**Kick-off: soft-serve vending kiosk**

We are building an unattended kiosk in which a robot arm makes and serves soft ice cream in cones. It is for firms that run vending sites in shopping centres, cinemas and stations. They can't staff a counter all day, but they can send one attendant a day to fill and wash. Watching the arm is what draws customers, so it must be seen from the front and both sides. Volume is 120 a year. This is a middle-priced machine: cost matters, but less than lost days of selling.

Targets:

- At most 1,250 wide, 1,650 deep and 2,250 mm high, with sign and controls; at most 500 kg, and two people can roll it into place.
- One 230 V, 16 A outlet, at most 2.5 kW. No water supply or drain on site.
- An 80 g portion in the operators' wafer cone, 58 mm across the rim and 140 mm long, ready within 90 seconds. At least 25 servings between refills.
- The arm carries 3 kg at its tool face anywhere in its reach. The face follows ISO 9409-1-50-4-M6, since operators will fit tools of their own. It must be able to turn a cone any way and tilt it.
- Mix stays below 5 °C in a hall at 32 °C.
- No customer can reach the moving arm. Safety functions meet performance level d of ISO 13849-1. Whatever closes the serving opening presses on a hand with no more than 80 N.
- The glazing bears a 300 N push.
- Moving parts that touch mix come out for daily washing without tools.
- Operators supply a 20 inch advertising screen with a VESA 100 mount.

Processes and suppliers are open.

---

**What the cone asks of the arm**

A cone has to go from a store to a nozzle to a hatch. Placing it takes three axes, keeping it upright a fourth, and pointing the gripper at each station a fifth. Tilting it takes a sixth. A gantry could do the same, but its rails would cross the view and hang open slides over food. I choose a jointed six-axis arm on the deck, with closed joints.

The links follow from the stations. The hardest is the top tier of cones, lifted clear: there the wrist is about 400 mm from the shoulder. Two 200 mm links would be dead straight. With 280 and 260 mm the elbow is still bent by some 84°. The last wrist axis adds 98, so the reach is 638 mm.

Now the load, stretched out level. The tool face can lie 128 mm off J4's axis, so 668 mm from J2: 3 kg gives 3 × 9.81 × 0.668 = 19.7 N m. The arm's own weight adds about 30 by estimate, so 50 N m in all. A 0.68 N m motor through a 100:1 strain wave reducer at 75 % gives 51. That is a thin margin, and acceleration there draws on the 70 N m peak. J3 carries about 24 N m with the same drive. Weight puts no torque on J1, which swings an inertia of about 3 kg m² up to 180°/s in about 0.2 s. At J4 those 128 mm give 3.8 N m, under 6 with the wrist's weight. J5 and J6 carry less. The small drive is rated at 7.5 N m, so two joint sizes cover six axes. Crossed roller bearings in the reducers take the tilting loads.

Housings and elbow are sand-cast A356, machined at the ports. At 360 housings of each size a year, a pattern pays and a pressure die doesn't. Links and flanges are turned aluminium. The caps are moulded ABS, one mould per size. Each port closes with six radial M3 screws, and above the foot a silicone band covers them, so the outside wipes clean.

One bus cable runs through the hollow shafts and a slip ring in each joint. Cable loops round the joints would limit turning; only the gripper's short lead hangs outside. Each pole of the motors' supply has six rings of 2 A, thus 12 A, and the controller limits the bus to 8.

The gripper closes two geared fingers on the cone. Its 2.5 N m, shared by two fingers 72 mm long, presses with 17 N a side. Holding 0.1 kg needs about 1 N, and at 17 the wafer may crack, so the motor's driver limits the current to a quarter, for about 4 N. Whether the wafer bears that is to be tested.

**Thirty cones without a separator**

Nested cones in tubes would store more. But parting brittle wafers is just what jams with nobody there. I stand each cone in its own pocket: three stainless discs of ten on an indexing table. The tiers are 125 mm apart and each tip hangs 15 mm below the rims beneath it, so alternate tiers are turned by a quarter turn, or 2.5 pockets.

**Freezing, drawing, washing**

The hopper sits over the barrel and feeds by gravity through an air tube; a pump would be one more thing to wash. The barrel is 304 tube, 90 mm bore and 263 long. An 80 g portion every 90 s means roughly 220 W of freezing at 250 kJ/kg, and the turning beater adds up to 310 W of heat. A 750 W compressor feeds a copper coil on the barrel.

The beater has loose acetal scrapers, a rod helix and a two-start screw at its front that pushes ice to the port. A 370 W worm gear motor gives it 16 N m at 185 rpm. The draw piston is 25 mm across; at 0.3 bar the ice pushes it with 15 N, and the 300 N actuator has plenty left for stiff seals.

The hopper holds about 10 litres up to the top of the agitator's standpipe. That pipe ends above the mix, so the shaft needs no seal. In 32 °C air I estimate a leak of 17 W through 25 mm of foam, against 42 W that the hopper's coil can take.

For washing, a shroud comes off its magnets, then one clip pin and four knurled nuts. Door, piston and beater leave through the cell. The agitator lifts off through the roof hatch, whose lid has knurled nuts too. Drips and wash water run to a 10 litre canister on a weight switch.

The condenser stands on the left and the cones on the right. It draws through 0.087 m² of slots in a rear door, and a sealed duct takes its warm air out through the left louvre.

**A hatch that can't hurt**

A hinged flap would swing into the hand or the arm. A polycarbonate pane that sinks behind the sill takes hardly any room in the cell. Its stepper gives 0.5 N m on a 40 mm lead: 2π × 0.5 / 0.04 × 0.7 = 55 N. The moving parts weigh 14 N, so the pane presses with 41 N going up and 69 going down. A safety light grid watches the opening, and sponge behind the arch leaves only 2 mm to the pane.

The gate opens only once two contactors have cut the arm's motor supply, and its own switch reports it shut before they close again. Drive logic stays powered, so the arm knows where it is. Latches with contacts guard all four doors.

**Cabinet**

Bolted aluminium profiles would need no welding, but their slots hold dried mix. I weld 40 × 40 × 2 steel tube and 1.5 mm sheet, laser-cut and bent without tooling, and coat it as one. The front and rear skins are rolled to a 100 mm radius, since people brush past. The deck is stainless.

The arm stands on a 12 mm plate between two tubes 200 mm apart. Its 50 N m puts 250 N on each; over a 552 mm span that bends the tube by 0.06 mm.

The front pane is 6 mm toughened glass on tape. Beads behind sill and head take a push, so the tape doesn't. Both side doors are glazed. The advertising screen hangs on a box above the nozzle.

Assembly starts with frame, deck, liner and skins, then coating. Glass, gate and electrics follow. The freezer is built on its own base and slides in from behind. The arm is joined from J1 outward, and its bus is plugged before the caps go on. Then it is set on its foot, which is already bolted down. The doors come last. The rear doors give access to compressor, electrics and canister, and a cover in the right side to the gate's drive.

**Check against the brief**

- Size: met. 1,130 wide over switch and gasket, 1,463 deep over the tilted ordering screen, 2,043 high to the sign.
- Mass: met by estimate at 390 kg. Even 430 would pass. Four braked casters carry 150 kg each. At 3 % rolling resistance two people push with 57 N each: met on a level floor.
- Power: about 2.1 kW running by estimate, within the 2.5 kW budget. Starting current is to be tested.
- No water or drain: met, with the canister.
- 25 servings: met, with 30 cones. The mix would last for over 100, so cones set the refill.
- 90 seconds: to be tested, above all the freezing. First the compressor must be shown to take 530 W at −20 °C, plus the hopper's 17.
- 3 kg: to be tested. In the worst pose J2 carries about 50 of its 51 N m, and the gripper counts toward the 3 kg. A load whose centre lies further out must be lighter. The arm's weight is to be worked out from its parts; above 51 N m, J2 needs a larger drive.
- Turn and tilt, tool face, VESA 100: met, with six axes, four M6 on a 50 mm circle round a 31.5 mm pilot, and M4 holes 100 mm apart.
- Mix below 5 °C: to be tested. Above that, selling stops.
- Keeping customers from the arm, performance level d: latches, grid and gate switch are chosen for it; the whole chain is to be proven.
- Hatch force: to be tested. A steady push is 69 N with the screw at 70 %, but 93 without friction, and the blow at first contact comes on top. The stepper's current must be lowered to keep the sum under 80.
- 300 N on the glazing: to be tested, once the stress at the front pane's hatch cut-out and the hold of the side panes' 5 mm lap are worked out.
- Washing without tools: met. The star nozzle comes out on the door, but taking it off needs a key.
- View from three sides: met, through 876 × 841 mm in front and 462 × 811 in each side door.
- Cost: not costed.

One weak spot stays open. Without power, a hand pushing down with about 30 N can move the gate against its brake; a stronger brake would also hold a trapped hand. A catch that locks only the fully shut gate must be added. Another has its remedy: the hopper is filled through the roof at 1.9 m, so the attendant needs a step, and can fall from it with mix in hand. Every kiosk is therefore delivered with a bought platform step with a handrail. Its platform is 0.7 m high, which puts the roof 1.2 m above the attendant's feet. The step stands apart from the kiosk and isn't in the model.

design.py (build123d, millimetres) builds the pieces and their assembly, and ends with product, the parts list, where each made piece names the folder of its shop programs. Its other words: bodies: what moves as one, the first standing still; joins: how the copies of a body hold; joints: a tree, each at 0 in the pose drawn; stops: copies that meet at the end of a range; couples: gears, screws, belts and cables; cables: drawn only; order: each copy with the way it comes from, and how far; show: about six seconds of the product at work; yearly: how many are made in a year; spec: the ratings, loads, sizes and flows of such a product; drives: what moves each axis; tools: tool points with their payload; unit: two parts of one bought reducer or screw. Part 1 of 7:

FILE: design.py
"""Soft-serve kiosk: a welded steel cabinet with a glazed cell, a six-axis arm, a freezer, a cone carousel and a gate."""

import math
from types import SimpleNamespace

from build123d import *


# ---------------------------------------------------------------- Cabinet
WIDTH, DEPTH, HEIGHT, SKIRT = 1100, 1330, 1900, 70
CORNER, SHEET, PLATE = 100, 1.5, 3
INSIDE = WIDTH / 2 - SHEET
SEAM = 110  # the skins are butt welded and ground flush this far from front and back
DECK, CEILING, WALL_Y, COVE = 920, 1825, 750, 55
WINDOW_W, SILL, WINDOW_TOP, WINDOW_R, SILL_R = 876, 926, 1767, 90, 60
EDGE_BREAK = 0.3  # on the cut edges that hands meet: the hatch frame's are chamfered, those of skins, doors, covers and plates brushed before coating
GLASS, TAPE, GLASS_LAP, SILL_LAP = 6, 1, 10, 5
HATCH_W, HATCH_TOP, HATCH_R, HATCH_BAR, HATCH_SILL, HATCH_T = 270, 1245, 65, 22, 8, 6
DOOR_Y, DOOR_Z, DOOR_GAP, HINGE_GAP = (140, 690), (890, 1782), 2, 3
PANE_Y, PANE_Z, PANE_R, PANE_T = (192, 654), (935, 1746), 30, 5  # the clear part of a side pane
PANE_LAP, PANE_HOLE, GASKET_W, GASKET_T = 5, 8, 13, 11
LOUVRE_Y, LOUVRE_Z, LOUVRE_SLOTS, LOUVRE_PITCH, LOUVRE_SLOT = (762, 1178), 945, 70, 12, 6
# The cone left standing in the louvre: strokes (across from its middle, height) and their width
MOTIF_LINE = 28
MOTIF = [[(-60, 1522), (-105, 1502), (-132, 1470), (-134, 1435), (-112, 1400), (-75, 1386), (75, 1386), (112, 1400), (134, 1435), (132, 1470), (105, 1502)],
         [(-60, 1522), (-52, 1560), (-32, 1588), (0, 1598), (32, 1588), (52, 1560), (58, 1535)],
         [(-80, 1342), (-18, 1122), (18, 1122), (80, 1342)]]
REAR_DOOR_X, REAR_DOOR_Z, REAR_DOOR_LIP = 408, (260, 1850), 18
STILE, PULL_X, DOOR_STOP_W, DOOR_STOP_LAP = 30, 80, 70, 15  # a square tube in each rear door's free edge, and the stops behind its ends
INTAKE_X, INTAKE_Z, INTAKE_ROWS, INTAKE_SLOT, FILTER_T = (95, 375), 190, 41, 8, 5  # a rear door's slots
SERVICE_Y, SERVICE_Z, COVER_LAP = (170, 660), (300, 750), 20  # the right side opens to the gate's drive
SWITCH_Z, STOP_Y, KEY_Y, SWITCH_Y, KEY_HOLE = 820, 200, 1020, 1100, 16  # in the right side
ROOF_HATCH, ROOF_HATCH_Y = (340, 320), 1010  # the hopper is filled and washed through it
HINGE_IN, HINGE_BACK, HINGE_H, HINGE_EDGE = 4.5, 11, 60, 75  # the pin lies behind the skin, short of the opening's edge
HEEL_ROOM = 16  # a side door's heel swings this far inward
LOCK_SCREWS, LOCK_Y, LOCK_X, LOCK_H, STRIKE = [(62, y) for y in (-6.5, 6.5)], 164, 58, 28, (18, 12)  # the screws stand side by side, inboard of the frame's rail
TOP_LOCK_Y, TOP_LOCK_Z, TOP_LOCK_SIZE, TOP_LOCK_SCREWS, SHELF_T = 160, 1783, (38, 40), 30, 4  # a side door's second latch hangs under a shelf
RIB_X = (27, REAR_DOOR_X - HINGE_BACK - DOOR_GAP - SHEET - STILE)  # a rib across each door, measured from its pin
RIB_W, RIB_T, RIB_Z, STAY_AT, RIB_EARTH = 14, 6, 900, 148, 60
STAY_Y, STAY_X = 280, 200  # the frame's tabs for the stays
BEAD_X, BEAD_W, BEAD_T, HEAD_BEAD_SCREWS = (140, 380), 20, SILL - DECK, (-300, -100, 100, 300)  # beads behind the front pane

# Frame of welded tube
TUBE, TUBE_WALL, TUBE_R = 40, 2, 3
CASTER_H, PAD_T = 100, 12
FRAME_Z = CASTER_H + PAD_T
FLOOR = FRAME_Z + TUBE + SHEET
POST_X, POST_Y = INSIDE - TUBE / 2, (120, 712, 1210)
JAMB = (REAR_DOOR_X + DOOR_GAP + TUBE / 2, DEPTH - SHEET - TUBE / 2)
RAIL_Z = (FRAME_Z + TUBE / 2, DECK - SHEET - TUBE / 2, HEIGHT - SHEET - TUBE / 2)
POST_L, CROSS_L = HEIGHT - SHEET - FRAME_Z, 2 * POST_X - TUBE
FRONT_RAIL_L, REAR_RAIL_L = POST_Y[1] - POST_Y[0] - TUBE, POST_Y[2] - POST_Y[1] - TUBE
CASTER_X, CASTER_Y, CASTER_BOLTS, WHEEL_D = 430, 135, (80, 60), 75
PAD_SIZE, PAD_AHEAD, LEVELLER = (200, 250), 55, (-45, 150)
BAR_W, BAR_T, BAR_L, BAR_HOLES, BAR_EARTH = 40, 6, 760, (300, 470, 840), 215  # upright flats that carry the gate and the electrics

# Cell
FREEZER_X = -183
NICHE_W, NICHE_TOP, NOTCH_W, NOTCH_TOP, CHASE_W, CHASE_TOP = 460, 1296, 222, 1332, 180, 1740
SLOT_X, SLOT_W, SLOT_Z, SLOT_TRIM = 160, 120, (950, 1440), 7  # the arm takes cones through this slot, whose edge has a white trim
STRIP_W, STRIPS = 14, ((358, 965, 1698), (291, 965, 1371))  # light strips: x, from, to
SPEAKER, SPEAKER_SIZE = (358, 1757), (112, 52)
DOWNLIGHTS, DOWNLIGHT_HOLE = ((-266, 297), (266, 297)), 65
LIGHT_BAR, LIGHT_BAR_SIZE, LIGHT_BAR_HOLE = (0, 190), (540, 80), (520, 60)
LINER_DOOR_Y, LINER_DOOR_TOP = (150, 664), 1752
BOX_W, BOX_Y, BOX_Z = 572, 612, 1512
MONITOR, MONITOR_GLASS, MONITOR_Z, VESA = (564, 302, 22), (512, 250), 1668, 100
SHROUD_W, SHROUD_Y, SHROUD_R = 236, 615, 70
SHROUD_LIP, MAGNET, MAGNET_IN, MAGNET_Z = 26, (12, 5), 15, (1355, 1420, 1485)
SCANNER, SCANNER_SIZE, SCANNER_BODY, SCANNER_PANE = (-333, 823), (96, 73), (76, 54), 26
TOUCH_VIEW = (257, 144)  # 11.6 inch
SCREEN_X, SCREEN_SIZE, SCREEN_DEPTH, SCREEN_TILT, SCREEN_TOP = 297, (295, 175), 25, 37, (-25, 917)
SCREEN_SCREWS, BRACKET_W, BRACKET_L, BRACKET_R = (100, (0, 30)), 130, 130, 4
BRACKET_BOLTS_Z, SCREEN_LEAD_Z, SCREEN_LEAD_D, STRUT_Z, BACKER_Z, BEZEL_SCREWS = (816, 860), 816, 16, 801, 780, (70, -6)
HOLDER_W, HOLDER_D, HOLDER_H, HOLDER_FOOT, HOLDER_R, HOLDER_T = 64, 36, 72, 20, 16, 2
SENSOR_POST, SENSOR_POST_H, SENSOR_POST_T = (-375, 645), 170, 6
HAND_GUARD_SIZE, HAND_GUARD_SCREWS, HAND_GUARD_LEAD, HAND_GUARD_GLAND = (232, 11, 13), 200, -70, 6  # a safety light grid behind the hatch's sill, in front of the gate
HAND_GUARD = (0, SHEET + HAND_GUARD_SIZE[1] / 2)
CONE_RIM, CONE_L, CONE_WAIST, CONE_CUP, CONE_TIP = 58, 140, 36, 38, 6
CONE_GRIP, CONE_SEAT = 51, 87  # below the rim: where the fingers hold it, and where a ring carries it

# Sign: each character is cut in one from strokes (x, z, x, z, width), on a board that follows them
SIGN_T, SIGN_RIM, SIGN_SINK_D, SIGN_SUNK, CHARACTER_T = 15, 12, 11, 5, 6
CHARACTERS = [
    [(-403, 1988, -391, 1962, 54), (-400, 1846, -398, 1872, 66), (-388, 1890, -380, 1955, 22), (-363, 1955, -326, 1955, 46), (-325, 1950, -325, 1900, 42),
     (-326, 1898, -355, 1845, 46), (-284, 1993, -272, 1993, 76), (-268, 1980, -268, 1850, 54), (-282, 1836, -276, 1836, 82), (-325, 1915, -268, 1915, 20),
     (-192, 1965, -190, 1960, 70), (-191, 1958, -245, 1923, 42), (-240, 1905, -188, 1860, 48), (-181, 1857, -176, 1855, 70)],
    [(-102, 1948, -95, 1945, 38), (-113, 1898, -108, 1895, 42), (-110, 1834, -108, 1845, 46), (-108, 1845, -86, 1872, 14), (-108, 1896, -46, 1896, 8),
     (-46, 1952, -46, 1855, 36), (27, 1955, 27, 1855, 38), (-78, 1942, 44, 1942, 30), (-46, 1907, 27, 1907, 14), (-46, 1881, 27, 1881, 14),
     (-88, 1853, 40, 1853, 22), (-56, 1828, -40, 1832, 40), (20, 1832, 36, 1828, 44)],
    [(110, 1993, 122, 1985, 48), (107, 1930, 114, 1918, 52), (112, 1840, 112, 1850, 66), (122, 1860, 160, 1888, 18), (114, 1922, 190, 1922, 8), (122, 1985, 170, 1965, 10),
     (194, 1995, 194, 1838, 62), (168, 1962, 334, 1962, 50), (192, 1930, 164, 1872, 34), (202, 1900, 238, 1878, 28),
     (287, 1995, 287, 1838, 68), (292, 1930, 347, 1865, 44), (282, 1920, 246, 1870, 34)]]
SIGN_TIP, BOARD_TIP = [(-429, 1988), (-392, 2010), (-432, 2022, 2)], [(-441, 1988), (-386, 2022), (-440, 2040, 3)]  # the first stroke ends in a point
SIGN_CORE = (-395, 1845, 300, 1962)
SIGN_SCREWS = ((-398, 1858), (-279, 1836), (27, 1842), (287, 1842))  # under the characters
SIGN_LAMPS, SIGN_LAMP_D = ((-268, 1878), (-46, 1868), (194, 1870)), 20

# Gate, under the sill
GATE_W, GATE_Z, GATE_T, GATE_TRAVEL = 250, (820, 1238), 5, 300
GATE_BAR_X, GATE_PLATE_W, GATE_SHELF, GATE_PLATE_TOP = 205, 440, 440, 875
GATE_RAIL_X, GATE_RAIL_Z, GATE_RAIL_SCREWS = 150, (485, 860), (0, 6, 11)  # which of the rail's holes take a screw
GATE_BLOCK_Z, GATE_BLOCK_L, GATE_BLOCK_H = 825, 45, 13  # MGN12H
GATE_PLATE_Y = SHEET + BAR_T + PLATE
CARRIER_Y, CARRIER_Z, CARRIER_T = GATE_PLATE_Y + GATE_BLOCK_H, (785, 855), 2
GATE_SCREW_Y, NEMA17_HOLES, GATE_NUT_HOLES, GATE_PANE_SCREWS = 56, 31, 16, (-90, 90)
GATE_BUFFER_X, GATE_BUFFER_D, GATE_SENSOR_X = GATE_RAIL_X + 12.5, 8, -180
GUIDE_X, GUIDE_Y, GUIDE_Z, GUIDE_PLAY, GUIDE_SCREW = (118, 137), (GATE_PLATE_Y, GATE_PLATE_Y + 36), (858, 1185), 0.3, (131.5, 867)  # clear guides behind the hatch frame's legs
WIPER = (6, 2)
GATE_EDGE_R, GATE_LEAD, HEADER_GAP = 2, 40, 2  # the pane's round edges; the screw's travel in a turn; what the soft header leaves open in front of the pane

# Freezer
FREEZER_W, FREEZER_Y, FREEZER_TOP, FREEZER_LIP = 440, (790, 1236), 1660, 20
FREEZER_FLOOR = DECK + PLATE
FREEZER_BOLTS = [(FREEZER_X + x, y) for x in (-120, 120) for y in (1090, 1160)]
FREEZER_SCREWS_Z, STOP_BUTTON = (970, 1290, 1610), (-183, 1272)
VENT_W, VENT_Z, VENT_SLOTS, VENT_PITCH = 170, 990, 34, 16  # the condenser draws through the back
OUTLET_Y, OUTLET_Z, DUCT_Y, DUCT_TOP, DUCT_GAP = (815, 1035), (945, 1245), (792, 1182), 1255, 5  # and blows through the left side, a duct and the louvre
KERB_H, COLLAR_D, COLLAR_H, PAN_DRAIN = 20, 54, 30, (-240, 1125)  # the base is a drained pan
CYLINDER_Z, CYLINDER_D, CYLINDER_WALL, FLANGE_T, BULKHEAD_Y, BULKHEAD_T = 1395, 96, 3, 8, 1045, 6
HEAD_Y = FREEZER_Y[0] - FLANGE_T
CYLINDER_L = BULKHEAD_Y - HEAD_Y
HEAD_SIZE, HEAD_T, HEAD_BOSS, HEAD_DEPTH, HEAD_STUDS = (130, 116), 18, 50, 72, (100, 88)
HEAD_RING, HEAD_GROOVE = (99, 3), (98.5, 106.5, 2.3)  # O-ring and its groove: inside, outside, depth
PISTON_D, PISTON_OUT, PISTON_LIFT, PORT_D, PORT_DROP, JOURNAL = 25, 50, 35, 20, 33, 12
HEAD_PILOT = (CYLINDER_D - 2 * CYLINDER_WALL - 0.2, 3)  # centres the door, and so the beater, in the cylinder
PISTON_L, PISTON_NECK, PISTON_RINGS, PISTON_LEAD_IN, NOZZLE_SCREWS = 145, 12, (8, 48), 1.5, 36
NOZZLE_Y, NOZZLE_Z = HEAD_Y - PISTON_OUT, CYLINDER_Z - HEAD_SIZE[1] / 2
ACTUATOR_Z, ACTUATOR_BOLTS, ACTUATOR_FOOT, ACTUATOR_BRACKET_T = 1535, 52, 7, 5
NECK_D, NECK_Y, NECK_Z = 25, 1015, CYLINDER_Z + CYLINDER_D / 2 - CYLINDER_WALL + 0.2
NECK_LEAD_IN, NECK_LEAD_ANGLE = 2, 15  # for the air tube's O-ring, to ISO 3601-2
HOPPER_W, HOPPER_Y, HOPPER_Z, HOPPER_R = 300, (860, 1160), 1510, 30
JACKET_T, PIPE_D = 25, 6
FLOOR_PIPES, FLOOR_PIPE_PITCH, WALL_PIPES, WALL_PIPE_PITCH, HOPPER_PIPE_Y, HOPPER_TURN_Y = 6, 44, 3, 40, (868, 1150), 880  # the coil runs under the hopper's floor and up both its walls
JACKET_Z = HOPPER_Z - PIPE_D - JACKET_T
AGITATOR, STANDPIPE_D, STANDPIPE_WALL, STANDPIPE_Z = (-2 * FLOOR_PIPE_PITCH, 960), 20, 2.5, (JACKET_Z - 5, 1632)  # its shaft comes up a pipe that ends above the mix, and needs no seal
AGITATOR_D, AGITATOR_FLATS, AGITATOR_SEAT, AGITATOR_TOP, AGITATOR_BUSH, AGITATOR_BOLTS = 12, 8, 1636, 1652, (16, 12), 52  # the bush's outside and length
AGITATOR_BORE, AGITATOR_SPEED, BELL_D, PADDLE_R, PADDLE_Z = 6.02, 360, 25, 52, (1527, 1607)  # the speed in degrees a second
PROBE_HEAD, PROBE_RING, PROBE_GROOVE = 22, (13, 2), (13, 18.4, 1.5)  # O-ring and its groove: inside, outside, depth
COIL_WIRE, COIL_Y, COIL_TURNS, COIL_PITCH = 8, 805, 18, 10
BEATER_D, BEATER_SQUARE, BEATER_L, SPIDERS, SPIDER_T = 18, 12, 340, (75, 246), 6
FLIGHT_R, FLIGHT_TILT, FLIGHT_Z = 44, 20, 21  # half discs make a two-start screw at the beater's front
HELIX_R, HELIX_ROD, LUG_TURN = 25, 8, 10
SCRAPER_W, SCRAPER_T, SCRAPER_R, SCRAPER_LEAN, SCRAPER_TURN = 30, 4, 44.7, 40, 27  # a scraper leans from the wall's tangent
SCRAPER_BAR, RINSE_HOLES, RINSE_D = (8, 16), 6, 4  # the channel's width and depth
BEATER_BUSH, GEARBOX_BOLTS, GEARBOX_GAP, SPACER_D, FREEZER_EARTH = 22, 110, 20, 12, (5, 1005)
REAR_SPIGOT, LANTERN, REGISTER = 2, (60, 48), 3  # the rear shell enters the cylinder so far; its lantern's outside and bore; the depth of the gearbox's register
SEAL_FREE, DRIVE_PLAY, BEATER_FLOAT = 15, 0.4, (0.5, 1)  # the beater floats so far forward and back
VALVES_X, VALVES_Z, VALVE_SCREWS, VALVE_L = (-50, 0, 50), 1200, 38, 50  # on the bulkhead: the hopper's regulator, the cylinder's valve, the hopper's valve
COMPRESSOR, COMPRESSOR_BOLTS = (FREEZER_X + 90, 915), (170, 70)
MOUNT_D, MOUNT_NECK, MOUNT_BORE, MOUNT_Z = 30, 16, 8, (11, 16, 19)  # a rubber mount: the tops of its body, neck and head
CUT_OUT_Z, CUT_OUT_SIZE, CUT_OUT_SCREWS = 1065, (84, 60, 44), 96  # the high-pressure cut-out, on the bulkhead
CONDENSER, CONDENSER_SIZE, CONDENSER_BOLTS, CONDENSER_FAN = (FREEZER_X - 185, 925), (60, 230, 330), 190, (200, 190)  # the fan's diameter and height
TRAY_W, TRAY_Y, TRAY_H, DRAIN, DRAIN_HOLE = 440, (688, 788), 47, (-322, 768), 16.6  # the hose passes beside the electrics, not over them
DRAIN_COLLAR, DRAIN_COLLAR_Z, DRAIN_GASKET = 25, (DECK - 10, DECK + 20), (1, 0.8)  # the gasket free and squeezed

# Cone carousel
CAROUSEL, CAROUSEL_R, POCKET_R, POCKETS, TIERS = (285, 990), 205, 180, 10, (1005, 1130, 1255)  # low enough for the wrist to stay under the monitor
TABLE_H, TABLE_BOLTS, CAROUSEL_PCD, CAROUSEL_SHAFT, CAROUSEL_FOOT_T = 50, 100, 56, 30, 6

# Electrics in the base
PANEL_X, PANEL_Z, PANEL_T, PANEL_BARS = (-300, 400), (265, 855), 2, (-275, 375)
PANEL_Y = POST_Y[1] + TUBE / 2 + BAR_T + PANEL_T
DIN_Z, DIN_X, DIN_SCREWS = (780, 610), (-280, 380), (-220, 0, 140)
MODULES = {  # on 35 mm top-hat rail: row, x, width, height, depth
    "Freezer relays": (0, -255, 45, 80, 85), "Contactor": (0, -205, 45, 80, 85), "Second contactor": (0, -157, 45, 80, 85), "Safety relay": (0, -105, 45, 100, 110), "Stepper driver": (0, -55, 40, 100, 80),
    "Drive contactor": (0, -3, 45, 80, 85), "Computer": (0, 70, 70, 130, 125), "Valve driver": (0, 128, 22.5, 90, 80), "Buffer module": (0, 168, 40, 100, 100), "IO controller": (0, 285, 180, 90, 70),
    "Mains filter": (1, -255, 45, 85, 70), "Breaker": (1, -190, 36, 85, 70), "Surge protector": (1, -145, 36, 85, 66), "Terminal block": (1, -70, 90, 60, 50),
    "Arm supply": (1, 70, 85, 125, 128), "Control supply": (1, 200, 63, 125, 113), "Router": (1, 300, 45, 110, 90)}
CLAMPED, END_CLAMP_W = ("Computer", "Arm supply", "Control supply"), 6  # the heavy modules stand between end clamps
CONTROLLER, CONTROLLER_SIZE, CONTROLLER_BOLTS = (190, 400), (270, 250, 130), (290, 200)
EARTH_STUD = (-70, 500)
HOOD_X, HOOD_DEPTH, HOOD_FOOT = (PANEL_X[0] - 4, PANEL_X[1] + 5), 157, 250  # a roof over the electrics, and a wall toward the drains
GUARD_POSTS, GUARD_POST_L, GUARD_FOOT, GUARD_T = [(x, z) for x in (-228, 350) for z in (340, 842)], 140, 280, 1  # their cover stands on four spacers
GUARD_VENT_X, GUARD_VENT_Z, GUARD_VENT_ROWS = (110, 360), (400, 720), 8
INLET_Z, INLET_X, PANEL_HOLE = 205, 300, 22
FAN_Y, FAN_Z, FAN_SIZE, FAN_HOLES = (870, 1050), 1720, 120, 105  # higher than the freezer, within reach of the rear doors
FAN_PLATE_Z, MESH_T, BLANK_T, DUCT_SEAL = (FAN_Z - 80, FAN_Z + 80), 0.5, 10, (8, 7)  # the seal's width and free thickness
RISER_X, RISER_Y, RISER_W, TOP_RUN = (427, 437), 770, 28, 1805  # cable way through the deck and along the back of the cell wall, clear of the carousel
SADDLE, SADDLE_WALL, SADDLE_W = 36, 3, 14  # saddles hold the bundles
FREEZER_WAY, FREEZER_WAY_D, TABLE_WAY, LOCK_WAY, RELEASE_WAY, GROMMET_HOLE = (-55, 1020), 44, (440, 990), 84, 18, 10
TANK, TANK_PAD = (-300, 1060), (170, 210, 10)  # the waste tank stands on a weighing pad

# ---------------------------------------------------------------- Arm
ARM = (232, 423)
FOOT_H, FOOT_FLANGE, FOOT_T, FOOT_PCD, FOOT_WAIST = 65, 122, 8, 110, 98  # the foot stands on the deck, which puts J2 140 above it
ARM_PLATE, ARM_PLATE_T, ARM_LEAD_D = (160, 200), 12, 24
DOWEL_D, DOWEL_TURNS, DOWEL_SLOT_L = 5, (45, 225), 6  # one dowel locates the foot in a hole, the other clocks it in a slot that points at the first
UPPER_ARM, FOREARM, TOOL_L, TOOL_D = 280, 260, 40, 72
ELBOW_Z, ELBOW_X, ELBOW_WALL = 47, 57, 5
BASE_TURN, SHOULDER_LEAN, ELBOW_BEND, TOOL_HEADING = -92.5, 36, 92, -55

# A joint stands on its output plane, its cap toward +z and its side port toward +x. All inside sizes
LARGE = SimpleNamespace(name="Large", d=92, length=150, port=86, port_z=75, port_x=70, blend=8, spigot=76, seam=(78, 128), window=(30, 65, 104, 36),
                        mouth=84, reducer=80, reducer_pcd=74, output=62, output_pcd=52, wave=42, stator=68, rotor=38, chamber=84, carrier_pcd=74, lead_r=25, bolts=12, standoff=35, edge=10, face=33, hub_turn=0)
SMALL = SimpleNamespace(name="Small", d=78, length=135, port=70, port_z=43, port_x=55, blend=5, spigot=60, seam=(64, 96), window=(14, 38, 71, 30),
                        mouth=71, reducer=70, reducer_pcd=64, output=52, output_pcd=42, wave=32, stator=54, rotor=30, chamber=70, carrier_pcd=60, lead_r=19.5, bolts=6, standoff=20, edge=8, face=21, hub_turn=180)
JOINT_GAP, SPIGOT_L, FLANGE_FLOOR, RADIAL_Z, SCREWS_ROUND = 1, 10, -2.5, 4.5, 6
BAND_W, BAND_T, BAND_STEP, BAND_STRETCH = 9, 3, 3, 2
REDUCER_Z, WAVE_Z, STATOR_Z, ROTOR_Z, CARRIER_Z0, CARRIER_TOP, LIP = (7, 31), (14, 28), (35, 55), (35, 53), 59, 64, 8
BEARING, BEARING_Z = (17, 26, 5), (4, 60)  # 6803
JOURNAL_D, BEARING_SEAT = BEARING[0] + 0.008, BEARING[1] - 0.015  # k5 and N7
SLIDING_SEAT, FLOAT = BEARING[1] + 0.03, 1  # the upper bearing slides in against a wave spring, which takes up the tolerances; retaining compound sets under that preload
SHAFT_BORE, SHAFT_END, WAVE_SEAT, ROTOR_SEAT = 13, 86, 19, 20
HUB_SEAT, HUB_NECK, HUB_FLAT, HUB_Z, HUB_SCREW_Z, HUB_STEP_Z, BRAKE_HUB_D = 16.9, 16, 8.1, 68.5, 72.5, 76, 26
STAR_SEAT, STAR_Z, STAR_T, STAR_D, STAR_SPRING_T, CIRCLIP = 20, 78, 2, 42, 0.8, (19, 1.2, 25)  # DIN 471: groove, thickness, outside
CODE_DISC, OUTPUT_RING, OUTPUT_RING_Z, RING_SCREW_Z = (30, 18, 1), (26, 20), (93.5, 96.5, 101), 98.75  # disc: outside, bore, thickness; ring: magnet, hub
CABLE_TUBE, CABLE_TUBE_STOCK, CABLE_TUBE_BORE, CABLE_TUBE_TOP = 12, 12.5, 10.5, 101.5
BOARD_Z, BOARD_T, BOARD_D, BOARD_HOLE = 89, 1.6, 66, 15
SLIP_POST, SLIP_PCD, SLIP_BODY, SLIP_FLANGE = 12, 18, (12.4, 25.6), (24, 2)  # capsule slip ring, on a plate over the board
SLIP_Z = BOARD_Z + BOARD_T + SLIP_POST + PLATE
STANDOFF_R, STANDOFF_TURNS, CARRIER_TURNS, BRAKE_TURN, BRAKE_R, BRAKE_BOLTS = 27, (40, 160, 280), (60, 180, 300), 228, 25, 19
LEAD_TURN, BUSH_D, SOCKET_R, SOCKET_H, BUS_TURN, CARRIER_FLAT = 112, 5, 24.5, 8, 195, 28
SOCKETS = {"port": ("Board socket", 308, 5), "motor": ("Motor socket", LEAD_TURN, 3), "brake": ("Brake socket", BRAKE_TURN, 2), "tube": ("Board socket", BUS_TURN, 5)}  # on top of the board: piece, turn, poles
CAP_WALL, DRAFT, CAP_GAP, CAP_GASKET_T = 2.5, 1, 1, 1.5
SINK_D, SUNK = 7, 0.14  # countersink for M3, and how deep the head lies in it
FIT, LEAD_IN, BOND, PRESS = 0.04, 0.5, 0.05, 0.03  # play of a pilot, chamfer, play of a bonded seat, interference
TOOL_PCD, TOOL_PILOT, TOOL_WALL, TOOL_SOCKET_Z = 50, 31.5, 9, 20  # ISO 9409-1-50-4-M6

# Gripper: x forward from the tool face
GRIP_REACH, ADAPTER_D, ADAPTER_T, CHASSIS_T = 200, 65, 14, 4
SHELL = [(0, 70, 70, 2), (15, 70, 70, 2), (30, 71, 68, 2.1), (45, 74, 59, 2.4), (60, 78, 48, 2.9), (75, 82, 43, 3.5), (90, 84, 41, 4), (105, 85, 40, 4),
         (120, 85, 40, 4), (132, 84, 40, 4), (143, 78, 39, 4), (152, 62, 36, 3.5)]  # x, width, height, fullness
SHELL_WALL, SHELL_BOSS, GLAND_X, GLAND_Y, GLAND_D = 2.2, (75, 28), 38, (-37.5, -33.5), 10
MODULE, FINGER_TEETH, PINION_TEETH, GEAR_T, GEAR_Z, BACKLASH = 1, 36, 18, 5.7, -8.1, 0.1
PIVOT_L = 10.2  # ISO 7379 shoulders run 10 to 10.25: gear and finger have 0.5 of end play, and 0.3 on the shortest
PIVOT, PIVOT_D, PINION_TURN, FINGER_T, FINGER_BOLTS = (128, MODULE * FINGER_TEETH / 2), 6, 25, 4, 22
HUB_D, HUB_L, SHAFT_FLAT, FINGER_BORE, PINION_BORE = 14, 7, 2.5, PIVOT_D + 0.05, 6.02
JAW_L, JAW_Y, JAW_H, JAW_BOLTS, JAW_VEE, JAW_SLEEVE = 28, (26, 32), 16, 14, 30, 4.5
FINGER_RANGE = (-5.5, 35)
CHASSIS_BOLTS, GEAR_MOTOR_BOLTS = ((-8, 13), (8, 13)), ((-24, -9), (-24, 9))

METRIC = {2.5: 0.45, 3: 0.5, 4: 0.7, 5: 0.8, 6: 1, 8: 1.25, 12: 1.75}
CLEAR = {2.5: 2.9, 3: 3.4, 4: 4.5, 5: 5.5, 6: 6.6, 8: 9}
PILOT, CLINCH_HOLE, INSERT_D = 3.3, {4: 5.4, 5: 6.4}, 5  # for a 4.2 tapping screw, clinch nuts and an M4 insert
UP = (Align.CENTER, Align.CENTER, Align.MIN)
DOWN = (Align.CENTER, Align.CENTER, Align.MAX)
CUT = Mode.SUBTRACT


# ---------------------------------------------------------------- Drawing aids
def polar(r, turn):
    return r * math.cos(math.radians(turn)), r * math.sin(math.radians(turn))


def grid(w, h, centre=(0, 0)):
    return [(centre[0] + a * w / 2, centre[1] + b * h / 2) for a in (-1, 1) for b in (-1, 1)]


def turns(count, first=0):
    return [first + k * 360 / count for k in range(count)]


def mid(span):
    return (span[0] + span[1]) / 2


def long(span):
    return span[1] - span[0]


def outline(points):
    """A face through corners (u, v); a third number rounds that corner."""
    if sum(a[0] * b[1] - b[0] * a[1] for a, b in zip(points, [*points[1:], points[0]])) < 0:
        points = points[::-1]
    with BuildSketch() as sketch:
        Polygon(*[p[:2] for p in points], align=None)
        for u, v, r in (p for p in points if len(p) > 2 and p[2]):
            fillet(sketch.vertices().sort_by_distance((u, v, 0))[0], r)
    return sketch.face()


def panel(u, v, r=0, low_r=None):
    """A rectangle over the spans u and v, with round corners."""
    low_r = r if low_r is None else low_r
    return outline([(u[0], v[0], low_r), (u[1], v[0], low_r), (u[1], v[1], r), (u[0], v[1], r)])


def around(centre, size):
    return centre - size / 2, centre + size / 2


def grown(span, by):
    return span[0] - by, span[1] + by


def folded(points, t, radius=None):
    """The section of a bent sheet that lies to the left of the points; a third number is that bend's inner radius."""
    ways = [(Vector(b[:2]) - Vector(a[:2])).normalized() for a, b in zip(points, points[1:])]
    right, left = [], []
    for k, point in enumerate(points):
        a, b = ways[max(k - 1, 0)], ways[min(k, len(ways) - 1)]
        across = Vector(-a.Y - b.Y, a.X + b.X) * (t / (1 + a.dot(b)))
        r, turn = point[2] if len(point) > 2 else radius or t, a.cross(b).Z
        right.append((*point[:2], r + t * (turn > 0) if abs(turn) > 1e-6 else 0))
        left.append((point[0] + across.X, point[1] + across.Y, r + t * (turn < 0) if abs(turn) > 1e-6 else 0))
    return outline(right + left[::-1])


def contour(profile):
    """A turned profile (diameter, z) as corners (radius, z); a third number chamfers that corner."""
    points, out = [Vector(p[0] / 2, p[1]) for p in profile], []
    for k, point in enumerate(points):
        beside = (points[k - 1], points[(k + 1) % len(points)])
        out += [point + (q - point).normalized() * profile[k][2] for q in beside] if len(profile[k]) > 2 else [point]
    return [(round(p.X, 4), round(p.Y, 4)) for p in out]


def turn(profile, mode=Mode.ADD):
    revolve(Plane.XZ * outline(contour(profile)), Axis.Z, mode=mode)


def turned(profile):
    with BuildPart() as part:
        turn(profile)
    return part.part


def ring(outside, inside, z):
    return [(inside, z[0]), (outside, z[0]), (outside, z[1]), (inside, z[1])]


def block(x, y, z, mode=Mode.ADD):
    with Locations((mid(x), mid(y), mid(z))):
        Box(long(x), long(y), long(z), mode=mode)


def rod(at, along, d, length, mode=Mode.ADD):
    with Locations(Plane(at, z_dir=along)):
        Cylinder(d / 2, length, align=UP, mode=mode)


def holes(points, d):
    with Locations(*points):
        Circle(d / 2, mode=CUT)


def stroke(a, b, width, mode=Mode.ADD):
    way = Vector(b) - Vector(a)
    with Locations((Vector(a) + Vector(b)) / 2):
        SlotCenterToCenter(way.length, width, rotation=math.degrees(math.atan2(way.Y, way.X)), mode=mode)


def hole(at, along, d, depth, **more):
    """A drilled hole; more: "tap" and "tap_depth", "countersink", "ream", "flat" for a counterbore."""
    return dict(at=[round(v, 4) for v in at], along=[round(v, 6) for v in along], d=d, depth=depth, **more)


def tapped(at, along, m, depth, through=False):
    pitch = METRIC[m]
    return hole(at, along, round(m - pitch, 1), depth + (4 if through else 3) * pitch, tap=m, tap_depth=depth + 2 * pitch * through)


def drill(table):
    """Cuts the holes of a table into the piece in hand, threads at their major diameter."""
    for h in table:
        d = h.get("ream", h["d"])
        mouth = [(h["tap"], 0), (h["tap"], h["tap_depth"]), (d, h["tap_depth"])] if "tap" in h else [(d, 0)]
        if "countersink" in h:
            mouth = [(h["countersink"], 0), (d, (h["countersink"] - d) / 2)]
        profile = [(0, 0), *mouth, (d, h["depth"]), (0, h["depth"] + (0 if h.get("flat") else 0.3 * d))]
        add(Plane(h["at"], z_dir=h["along"]) * Solid.revolve(Plane.XZ * outline(contour(profile)), 360, Axis.Z), mode=CUT)


def radial(d, z, turn_):
    """Place and direction of a hole that goes in from the diameter d toward the axis."""
    return (*polar(d / 2, turn_), z), (*polar(-1, turn_), 0)


def front_plane(y):
    """Sketches on it read x to the right and z up, and extrude toward the front."""
    return Plane.XZ.offset(-y)


def cone_d(below_rim):
    return CONE_WAIST - (CONE_WAIST - CONE_TIP) * (below_rim - CONE_CUP) / (CONE_L - CONE_CUP)


def port_frame(size):
    """On the end of a housing's side port, z outward."""
    return Pos(size.port_x, 0, size.port_z) * Rot(0, 90, 0)


FLIP = Rot(180, 0, 0)
ELBOW_PORT = Pos(ELBOW_X, 0, ELBOW_Z) * Rot(0, 90, 0)
FOOT = Location((*ARM, DECK))
OUT1 = FOOT * Pos(0, 0, FOOT_H)
CASE1 = OUT1 * Rot(0, 0, BASE_TURN)
OUT2 = CASE1 * port_frame(LARGE)
CASE2 = OUT2 * Rot(0, 0, 180 + SHOULDER_LEAN)
CASE3 = CASE2 * Pos(UPPER_ARM, 0, 0) * Rot(0, 0, 180)
OUT3 = CASE3 * Rot(0, 0, 180 + ELBOW_BEND)
ELBOW = OUT3 * FLIP
CASE4 = ELBOW * Pos(FOREARM, 0, ELBOW_Z - SMALL.port_z) * Rot(0, 0, 180)
OUT4 = CASE4 * Rot(0, 0, SHOULDER_LEAN + ELBOW_BEND)
CASE5 = OUT4 * port_frame(SMALL).inverse()
OUT5 = CASE5 * Rot(0, 0, TOOL_HEADING - BASE_TURN - 180)
CASE6 = OUT5 * port_frame(SMALL).inverse()
TOOL = CASE6 * FLIP
ADAPTER = TOOL * Pos(0, 0, TOOL_L)
ON_AXIS = Rot(0, 90, 0) * Rot(0, 0, 180)  # from the gripper's frame to the adapter's
GRIPPER = ADAPTER * ON_AXIS.inverse()
CONE = (GRIPPER * Pos(GRIP_REACH, 0, CONE_GRIP)).position
HOLDER = (CONE.X, CONE.Y)
SCREEN = Location((SCREEN_X, *SCREEN_TOP), (90 - SCREEN_TILT, 0, 0)) * Pos(0, -SCREEN_SIZE[1] / 2, -PLATE)
HEAD = Location((FREEZER_X, HEAD_Y, CYLINDER_Z), (-90, 0, 0))  # z runs back along the cylinder, y down
PINION = (PIVOT[0] - polar(MODULE * (FINGER_TEETH + PINION_TEETH) / 2, PINION_TURN)[0], PIVOT[1] - polar(MODULE * (FINGER_TEETH + PINION_TEETH) / 2, PINION_TURN)[1])


# ---------------------------------------------------------------- Frame
def square_tube(length, size=TUBE):
    with BuildPart() as part:
        with BuildSketch():
            RectangleRounded(size, size, TUBE_R)
            RectangleRounded(size - 2 * TUBE_WALL, size - 2 * TUBE_WALL, TUBE_R - TUBE_WALL, mode=CUT)
        extrude(amount=length)
    return part.part


def make_post():
    return square_tube(POST_L)


def make_cross_rail():
    return square_tube(CROSS_L)


def make_front_rail():
    return square_tube(FRONT_RAIL_L)


def make_rear_rail():
    return square_tube(REAR_RAIL_L)


def make_caster_pad():
    with BuildPart() as part:
        with BuildSketch():
            add(panel(around(0, PAD_SIZE[0]), (-PAD_AHEAD, PAD_SIZE[1] - PAD_AHEAD), 10))
            holes(grid(*CASTER_BOLTS), 8)
            holes([LEVELLER], 12)
        extrude(amount=PAD_T)
    return part.part


FOOT_BOLTS = [polar(FOOT_PCD / 2, a) for a in turns(4)]
FOOT_DOWELS = [polar(FOOT_PCD / 2, a) for a in DOWEL_TURNS]


def make_arm_plate():
    with BuildPart() as part:
        with BuildSketch():
            Rectangle(*ARM_PLATE)
            Circle(ARM_LEAD_D / 2, mode=CUT)
            holes(FOOT_BOLTS, 6)
            holes(FOOT_DOWELS, DOWEL_D)
        extrude(amount=ARM_PLATE_T)
    return part.part


def make_mount_bar():
    with BuildPart() as part:
        with BuildSketch(front_plane(0)):
            add(panel(around(0, BAR_W), (FLOOR, FLOOR + BAR_L)))
            holes([(0, z) for z in BAR_HOLES], 5)
            holes([(0, BAR_EARTH)], 4)
        extrude(amount=BAR_T)
    return part.part


TAB_EYE = 8


def make_weld_tab():
    """Its root lies on y = 0."""
    with BuildPart() as part:
        with BuildSketch():
            add(panel(around(0, 20), (0, RIB_W), 2, 0))
            holes([(0, TAB_EYE)], CLEAR[4])
        extrude(amount=2, both=True)
    return part.part


TOP_LOCK_HOLES = [(TOP_LOCK_SIZE[0] / 2, y) for y in around(0, TOP_LOCK_SCREWS)]


def make_latch_shelf():
    """Its root lies on x = 0"""
    with BuildPart() as part:
        with BuildSketch():
            add(panel((0, TOP_LOCK_SIZE[0]), around(0, TOP_LOCK_SIZE[1])))
            holes(TOP_LOCK_HOLES, 4)
        extrude(amount=-SHELF_T)
    return part.part


def make_door_stop():
    """Reaches round the ends of both rear doors. y runs inward from the skin, z from the opening's edge away from the doors"""
    behind = STILE + 0.2
    with BuildPart() as part:
        extrude(Plane.YZ * folded([(0, 32), (0, 2), (behind, 2), (behind, -DOOR_STOP_LAP)], PLATE), DOOR_STOP_W / 2, both=True)
    return part.part


# ---------------------------------------------------------------- Skins, drawn where they stand
def wrap():
    """An end skin in plan: flat between two rolled corners."""
    return folded([(-WIDTH / 2, SEAM), (-WIDTH / 2, 0), (WIDTH / 2, 0), (WIDTH / 2, SEAM)], SHEET, CORNER - SHEET)


BRACKET_BOLTS = [(SCREEN_X + x, z) for x in around(0, SCREEN_SCREWS[0]) for z in BRACKET_BOLTS_Z]


def make_front_skin():
    with BuildPart() as part:
        extrude(Plane.XY.offset(SKIRT) * wrap(), HEIGHT - SKIRT)
        with BuildSketch(front_plane(0)):
            add(panel(around(0, WINDOW_W), (SILL, WINDOW_TOP), WINDOW_R, SILL_R))
            add(panel(*map(around, SCANNER, SCANNER_BODY), 2))
            for places, d in ((BRACKET_BOLTS, CLEAR[5]), ([(SCREEN_X, SCREEN_LEAD_Z)], SCREEN_LEAD_D), (SIGN_SCREWS, CLINCH_HOLE[5]), (SIGN_LAMPS, 8)):
                with Locations(*places):
                    Circle(d / 2)
        extrude(amount=-SHEET, mode=CUT)
    return part.part


def make_rear_skin():
    """Drawn like the front skin and turned round"""
    with BuildPart() as part:
        extrude(Plane.XY.offset(SKIRT) * wrap(), HEIGHT - SKIRT)
        with BuildSketch(front_plane(0)):
            add(panel(around(0, 2 * REAR_DOOR_X), REAR_DOOR_Z))
            with Locations((-INLET_X, INLET_Z)):
                Rectangle(34, 26)  # IEC 60320 C20 inlet
        extrude(amount=-SHEET, mode=CUT)
    return part.part


def louvre_slots():
    """Each slot as (from, to, height): a row is broken where it crosses the cone."""
    slots, half = [], long(LOUVRE_Y) // 2
    lines = [(Vector(a), Vector(b) - Vector(a)) for line in MOTIF for a, b in zip(line, line[1:])]

    def free(u, z):
        near = [(Vector(u, z) - a, way) for a, way in lines if min(a.Y, a.Y + way.Y) - MOTIF_LINE < z < max(a.Y, a.Y + way.Y) + MOTIF_LINE]
        return all((p - way * min(max(p.dot(way) / way.dot(way), 0), 1)).length > MOTIF_LINE / 2 + LOUVRE_SLOT / 2 for p, way in near)

    for row in range(LOUVRE_SLOTS):
        z, start = LOUVRE_Z + row * LOUVRE_PITCH, None
        reach = half - LOUVRE_SLOT // 2 - 12 * (row in (0, LOUVRE_SLOTS - 1))
        for u in range(-reach, reach + 3, 2):
            if u <= reach and free(u, z):
                start = u if start is None else start
            elif start is not None:
                slots += [(mid(LOUVRE_Y) + start, mid(LOUVRE_Y) + u - 2, z)] * (u - 2 > start)
                start = None
    return slots


def make_side_skin():
    slots = [(Pos((a + b) / 2, z) * SlotCenterToCenter(b - a, LOUVRE_SLOT)).wire() for a, b, z in louvre_slots()]
    with BuildPart() as part:
        with BuildSketch(Plane.YZ):
            add(Face(panel((SEAM, DEPTH - SEAM), (SKIRT, HEIGHT)).outer_wire(), slots))
            add(panel(DOOR_Y, DOOR_Z), mode=CUT)
        extrude(amount=SHEET)
    return part.part


COVER_SCREWS = [(y, z) for y in (*grown(SERVICE_Y, COVER_LAP / 2), mid(SERVICE_Y)) for z in grown(SERVICE_Z, COVER_LAP / 2)]


def make_right_skin():
    """Closed beside the cones."""
    with BuildPart() as part:
        with BuildSketch(Plane.YZ):
            add(panel((SEAM, DEPTH - SEAM), (SKIRT, HEIGHT)))
            add(panel(DOOR_Y, DOOR_Z), mode=CUT)
            add(panel(SERVICE_Y, SERVICE_Z, 15), mode=CUT)
            holes(COVER_SCREWS, CLINCH_HOLE[4])
            holes([(STOP_Y, SWITCH_Z), (SWITCH_Y, SWITCH_Z)], PANEL_HOLE)
            holes([(KEY_Y, SWITCH_Z)], KEY_HOLE)
        extrude(amount=SHEET)
    return part.part


def make_service_cover():
    with BuildPart() as part:
        with BuildSketch(Plane.YZ):
            add(panel(grown(SERVICE_Y, COVER_LAP), grown(SERVICE_Z, COVER_LAP), 10))
            holes(COVER_SCREWS, CLEAR[4])
        extrude(amount=SHEET)
    return part.part


def plan(notched=True):
    """The cabinet's inside in plan, notched round its posts."""
    with BuildSketch() as sketch:
        add(panel(around(0, 2 * INSIDE), (SHEET, DEPTH - SHEET), CORNER - SHEET))
        if notched:
            with Locations(*[(side * x, y) for side in (-1, 1) for x, y in [*((POST_X, y) for y in POST_Y), (JAMB[0], JAMB[1] + 0.5)]]):
                Rectangle(TUBE + 1, TUBE + 1, mode=CUT)
    return sketch.face()


def make_floor():
    with BuildPart() as part:
        extrude(plan(), SHEET)
    return part.part


LID_STUDS = [(FREEZER_X + x, ROOF_HATCH_Y) for x in around(0, ROOF_HATCH[0] + 30)]


def make_roof():
    with BuildPart() as part:
        with BuildSketch():
            add(plan(notched=False))
            add(panel(*map(around, (FREEZER_X, ROOF_HATCH_Y), ROOF_HATCH), 20), mode=CUT)
            holes(LID_STUDS, CLEAR[6])
        extrude(amount=SHEET)
    return part.part


def make_roof_lid():
    """Two knurled nuts hold it from inside"""
    with BuildPart() as part:
        with BuildSketch():
            add(panel(*(around(at, size + 56) for at, size in zip((FREEZER_X, ROOF_HATCH_Y), ROOF_HATCH)), 30))
            holes(LID_STUDS, 5)
        extrude(amount=SHEET)
    return part.part


LOCKS = [Location((side * INSIDE, LOCK_Y, DECK), (0, 0, 90 + side * 90)) for side in (-1, 1)] + [Location((side * LOCK_X, DEPTH - SHEET, DECK), (0, 0, -90)) for side in (-1, 1)]
HOLDER_SCREWS = [(HOLDER[0] + side * (HOLDER_W / 2 + HOLDER_FOOT - 8), HOLDER[1]) for side in (-1, 1)]
LOCK_NUTS = [tuple((lock * Pos(at)).position)[:2] for lock in LOCKS for at in LOCK_SCREWS]
HAND_GUARD_HOLES = [(x, HAND_GUARD[1]) for x in around(0, HAND_GUARD_SCREWS)]
POST_SCREWS = [(SENSOR_POST[0], SENSOR_POST[1] - y) for y in (20, 34)]
GROMMETS = [(SENSOR_POST[0], SENSOR_POST[1] + 12), TABLE_WAY,
            *(tuple((lock * Pos(LOCK_WAY, aside, 0)).position)[:2] for locks, aside in ((LOCKS, 0), (LOCKS[2:], RELEASE_WAY)) for lock in locks)]
GLASS_BACK = SHEET + TAPE + GLASS
SILL_SCREWS = [(x, GLASS_BACK + BEAD_W / 2) for x in around(0, long(BEAD_X) - 60)]
HEAD_SCREWS = [(x, GLASS_BACK + BEAD_W) for x in HEAD_BEAD_SCREWS]


def make_deck():
    with BuildPart() as part:
        with BuildSketch():
            add(plan())
            add(panel(around(0, 2 * JAMB[0]), (DEPTH - STILE - 5, DEPTH)), mode=CUT)
            add(panel(around(0, GATE_W + 4), grown((CARRIER_Y - GATE_T, CARRIER_Y), 2), 2), mode=CUT)
            holes([(ARM[0] + x, ARM[1] + y) for x, y in FOOT_BOLTS + FOOT_DOWELS], 7)
            holes([ARM], ARM_LEAD_D)
            holes([DRAIN], DRAIN_COLLAR + 0.2)
            stroke(*((x, RISER_Y) for x in RISER_X), RISER_W, CUT)
            holes([FREEZER_WAY], FREEZER_WAY_D)
            holes([PAN_DRAIN], DRAIN_HOLE)
            for side in (-1, 1):
                add(panel(around(side * mid(GUIDE_X), long(GUIDE_X) + 0.6), grown(GUIDE_Y, 0.3)), mode=CUT)
                holes([(side * mid(BEAD_X) + x, y) for x, y in SILL_SCREWS], PILOT)
                add(panel(sorted((side * (INSIDE - HEEL_ROOM), side * WIDTH)), (DOOR_Y[1] - 2 * HINGE_BACK, POST_Y[1])), mode=CUT)
            holes([HOLDER], 12)
            holes(HAND_GUARD_HOLES, CLEAR[3])
            holes([(HAND_GUARD_LEAD, HAND_GUARD[1])], HAND_GUARD_GLAND + 0.5)
            holes([*FREEZER_BOLTS, *grid(TABLE_BOLTS, TABLE_BOLTS, CAROUSEL)], CLINCH_HOLE[5])
            holes(LOCK_NUTS, CLINCH_HOLE[4])
            holes([*HOLDER_SCREWS, *POST_SCREWS], PILOT)
            holes(GROMMETS, GROMMET_HOLE)
        extrude(amount=SHEET)
    return part.part

def make_drain_collar():
    """Keeps what is spilt on the deck out of the hose's hole"""
    with BuildPart() as part:
        turn(ring(DRAIN_COLLAR, DRAIN_COLLAR - 2 * SHEET, (0, long(DRAIN_COLLAR_Z))))
    return part.part


def make_ceiling():
    with BuildPart() as part:
        with BuildSketch():
            add(plan())
            add(panel(around(0, WIDTH), (WALL_Y + SHEET, DEPTH)), mode=CUT)
            holes(DOWNLIGHTS, DOWNLIGHT_HOLE)
            add(panel(*map(around, LIGHT_BAR, LIGHT_BAR_HOLE), 2), mode=CUT)
            holes(HEAD_SCREWS, PILOT)
        extrude(amount=SHEET)
    return part.part


def make_cell_liner():
    x, front = CROSS_L / 2, POST_Y[0] - TUBE / 2
    steps = [(NICHE_W, DECK - 1, 0), (NICHE_W, NICHE_TOP, 15), (NOTCH_W, NICHE_TOP, 12), (NOTCH_W, NOTCH_TOP, 12), (CHASE_W, NOTCH_TOP, 4), (CHASE_W, CHASE_TOP, 10)]
    with BuildPart() as part:
        extrude(Plane.XY.offset(DECK) * folded([(x, front), (x, WALL_Y + SHEET), (-x, WALL_Y + SHEET), (-x, front)], SHEET, COVE), CEILING - DECK)
        with BuildSketch(front_plane(WALL_Y)):
            add(outline([(FREEZER_X + side * w / 2, z, r) for side in (-1, 1) for w, z, r in steps[::-side]]))
            stroke((SLOT_X, SLOT_Z[0] + SLOT_W / 2), (SLOT_X, SLOT_Z[1] - SLOT_W / 2), SLOT_W)
            for at, low, high in STRIPS:
                stroke((at, low + STRIP_W / 2), (at, high - STRIP_W / 2), STRIP_W)
            with Locations(SPEAKER):
                SlotOverall(SPEAKER_SIZE[0] - 8, SPEAKER_SIZE[1] - 8)
        extrude(amount=-SHEET, mode=CUT)
        extrude(Plane.YZ * panel(LINER_DOOR_Y, (DECK - 1, LINER_DOOR_TOP)), WIDTH / 2, both=True, mode=CUT)
    return part.part


def make_monitor_box():
    left, right = around(FREEZER_X, BOX_W)
    in_cove = WALL_Y - COVE + math.sqrt(COVE ** 2 - (left + CROSS_L / 2 - SHEET - COVE) ** 2)
    with BuildPart() as part:
        extrude(Plane.XY.offset(BOX_Z) * folded([(left, in_cove), (left, BOX_Y), (right, BOX_Y), (right, WALL_Y)], SHEET, 4), CEILING - BOX_Z)
        with BuildSketch(front_plane(BOX_Y)):
            with Locations(*grid(VESA, VESA, (FREEZER_X, MONITOR_Z))):  # VESA 100
                Circle(CLEAR[4] / 2)
            with Locations((FREEZER_X + VESA, MONITOR_Z)):
                Circle(15)
        extrude(amount=-SHEET, mode=CUT)
    return part.part


def make_box_bottom():
    with BuildPart() as part:
        with BuildSketch():
            add(panel(around(FREEZER_X, BOX_W - 2 * SHEET), (BOX_Y + SHEET, WALL_Y), 0, 4))
            add(panel(around(0, CROSS_L - 2 * SHEET), (0, WALL_Y), COVE), mode=Mode.INTERSECT)
            add(panel(around(FREEZER_X, CHASE_W), (NOZZLE_Y - 50, WALL_Y + 20), 10), mode=CUT)
        extrude(amount=SHEET)
    return part.part


def make_shroud_front():
    with BuildPart() as part:
        section = folded([(SHROUD_Y, BOX_Z - 1), (SHROUD_Y, NOTCH_TOP), (SHROUD_Y + SHROUD_R + 10, NOTCH_TOP)], SHEET, SHROUD_R - SHEET)
        extrude(Plane.YZ * section, SHROUD_W / 2 - SHEET, both=True)
    return part.part


def make_right_cheek():
    x = SHROUD_W / 2
    with BuildPart() as part:
        extrude(Plane.XY.offset(NOTCH_TOP) * folded([(x, SHROUD_Y), (x, WALL_Y), (x - SHROUD_LIP, WALL_Y)], SHEET), BOX_Z - 1 - NOTCH_TOP)
        side = outline([(SHROUD_Y, BOX_Z), (SHROUD_Y, NOTCH_TOP, SHROUD_R), (WALL_Y + 1, NOTCH_TOP), (WALL_Y + 1, BOX_Z)])
        extrude(Plane.YZ * side, SHROUD_W, mode=Mode.INTERSECT)
        for z in MAGNET_Z:
            rod((x - MAGNET_IN, WALL_Y, z), (0, -1, 0), MAGNET[0] + 0.2, SHEET, CUT)
    return part.part


def make_left_cheek():
    with BuildPart() as part:
        add(mirror(make_right_cheek(), Plane.YZ, mode=Mode.PRIVATE))
    return part.part


FAN_PLATE_X = -POST_X - 5


def make_fan_plate():
    """A channel between the posts behind the left louvre, through which the fans blow out"""
    lip, back, (low, high) = MESH_T - INSIDE, FAN_PLATE_X + PANEL_T, FAN_PLATE_Z
    with BuildPart() as part:
        extrude(front_plane(POST_Y[2] - TUBE / 2) * folded([(lip, low), (back, low), (back, high), (lip, high)], PANEL_T), REAR_RAIL_L)
        with BuildSketch(Plane.YZ.offset(FAN_PLATE_X)):
            for places, d in (([(y, FAN_Z) for y in FAN_Y], FAN_SIZE - 4), ([p for y in FAN_Y for p in grid(FAN_HOLES, FAN_HOLES, (y, FAN_Z))], CLINCH_HOLE[4])):
                with Locations(*places):
                    Circle(d / 2)
        extrude(amount=PANEL_T, mode=CUT)
    return part.part


def make_louvre_blank():
    """Closes the louvre between the duct and the fans, so that it only lets air out"""
    (front, back), top = grown(LOUVRE_Y, 10), FAN_PLATE_Z[0]
    with BuildPart() as part:
        extrude(Plane.YZ * outline([(front, DECK), (DUCT_Y[0], DECK), (DUCT_Y[0], DUCT_TOP), (back, DUCT_TOP), (back, top), (front, top)]), BLANK_T)
    return part.part


DUCT_X = (1 - INSIDE, FREEZER_X - FREEZER_W / 2 - DUCT_GAP)


def make_air_duct():
    """Stands on the deck, and leads the condenser's air to the louvre"""
    with BuildPart() as part:
        extrude(Plane.YZ.offset(DUCT_X[0]) * folded([(DUCT_Y[1], DECK), (DUCT_Y[1], DUCT_TOP), (DUCT_Y[0], DUCT_TOP), (DUCT_Y[0], DECK)], SHEET), long(DUCT_X))
    return part.part


# ---------------------------------------------------------------- Doors and glazing
def pane_outline(by):
    return panel(grown(PANE_Y, by), grown(PANE_Z, by), PANE_R + by)


def make_side_door():
    with BuildPart() as part:
        with BuildSketch(Plane.YZ):
            add(panel((DOOR_Y[0] + DOOR_GAP, DOOR_Y[1] - HINGE_GAP), grown(DOOR_Z, -DOOR_GAP), 2))
            add(pane_outline(PANE_HOLE), mode=CUT)
            holes([(TOP_LOCK_Y, TOP_LOCK_Z - LOCK_H / 2)], CLEAR[4])
        extrude(amount=PLATE / 2, both=True)
    return part.part


def make_side_pane():
    with BuildPart() as part:
        extrude(Plane.YZ * pane_outline(PANE_LAP), PANE_T / 2, both=True)
    return part.part


def make_pane_gasket():
    with BuildPart() as part:
        with BuildSketch(Plane.YZ):
            add(pane_outline(GASKET_W))
            add(pane_outline(0), mode=CUT)
        extrude(amount=GASKET_T / 2, both=True)
        fillet([e for face in part.faces().filter_by(Axis.X) for e in face.outer_wire().edges()], 3)
        extrude(Plane.YZ * pane_outline(PANE_LAP), PANE_T / 2, both=True, mode=CUT)
        with BuildSketch(Plane.YZ):
            add(pane_outline(GASKET_W + 1))
            add(pane_outline(PANE_HOLE), mode=CUT)
        extrude(amount=PLATE / 2, both=True, mode=CUT)
    return part.part


INTAKE_SPAN = (INTAKE_Z, INTAKE_Z + (INTAKE_ROWS - 1) * LOUVRE_PITCH)


def make_rear_door():
    """x from the cabinet's middle toward the hinges, y inward from the outer face. The left door's slots feed the freezer; the right door is turned over, and its slots feed the electrics"""
    x, z = (DOOR_GAP, REAR_DOOR_X - HINGE_GAP), around(0, long(REAR_DOOR_Z) - 2 * DOOR_GAP)
    bend, lip = 2 * SHEET, REAR_DOOR_LIP
    with BuildPart() as part:
        block((x[0] + bend, x[1]), (0, SHEET), grown(z, -bend))
        extrude(folded([(x[0], lip), (x[0], 0), (x[0] + lip, 0)], SHEET), z[1] - bend - 2, both=True)
        ends = folded([(lip, z[1]), (0, z[1]), (0, z[0]), (lip, z[0])], SHEET)
        extrude(Plane.YZ.offset(x[0] + bend + 2) * ends, long(x) - bend - 2 - 2 * lip)
        with BuildSketch(front_plane(0)):
            with Locations((PULL_X, 0)):
                RectangleRounded(30, 100, 4)
            with Locations((mid(INTAKE_X), mid(INTAKE_SPAN))), GridLocations(long(INTAKE_X) / 2 + 6, LOUVRE_PITCH, 2, INTAKE_ROWS):
                SlotOverall(long(INTAKE_X) / 2 - 6, INTAKE_SLOT)
        extrude(amount=-SHEET, mode=CUT)
    return part.part


STILE_L = long(REAR_DOOR_Z) - 2 * DOOR_GAP - 8


def make_door_stile():
    """Keeps a rear door from twisting about its latch"""
    return square_tube(STILE_L, STILE)


def make_door_rib():
    """Stiffens a door, and takes its stay and its earth lead"""
    with BuildPart() as part:
        with BuildSketch():
            add(panel(RIB_X, (0, RIB_W), 4, 0))
            holes([(STAY_AT, RIB_W / 2)], 5)
            holes([(RIB_EARTH, RIB_W / 2)], 4)
        extrude(amount=RIB_T / 2, both=True)
    return part.part
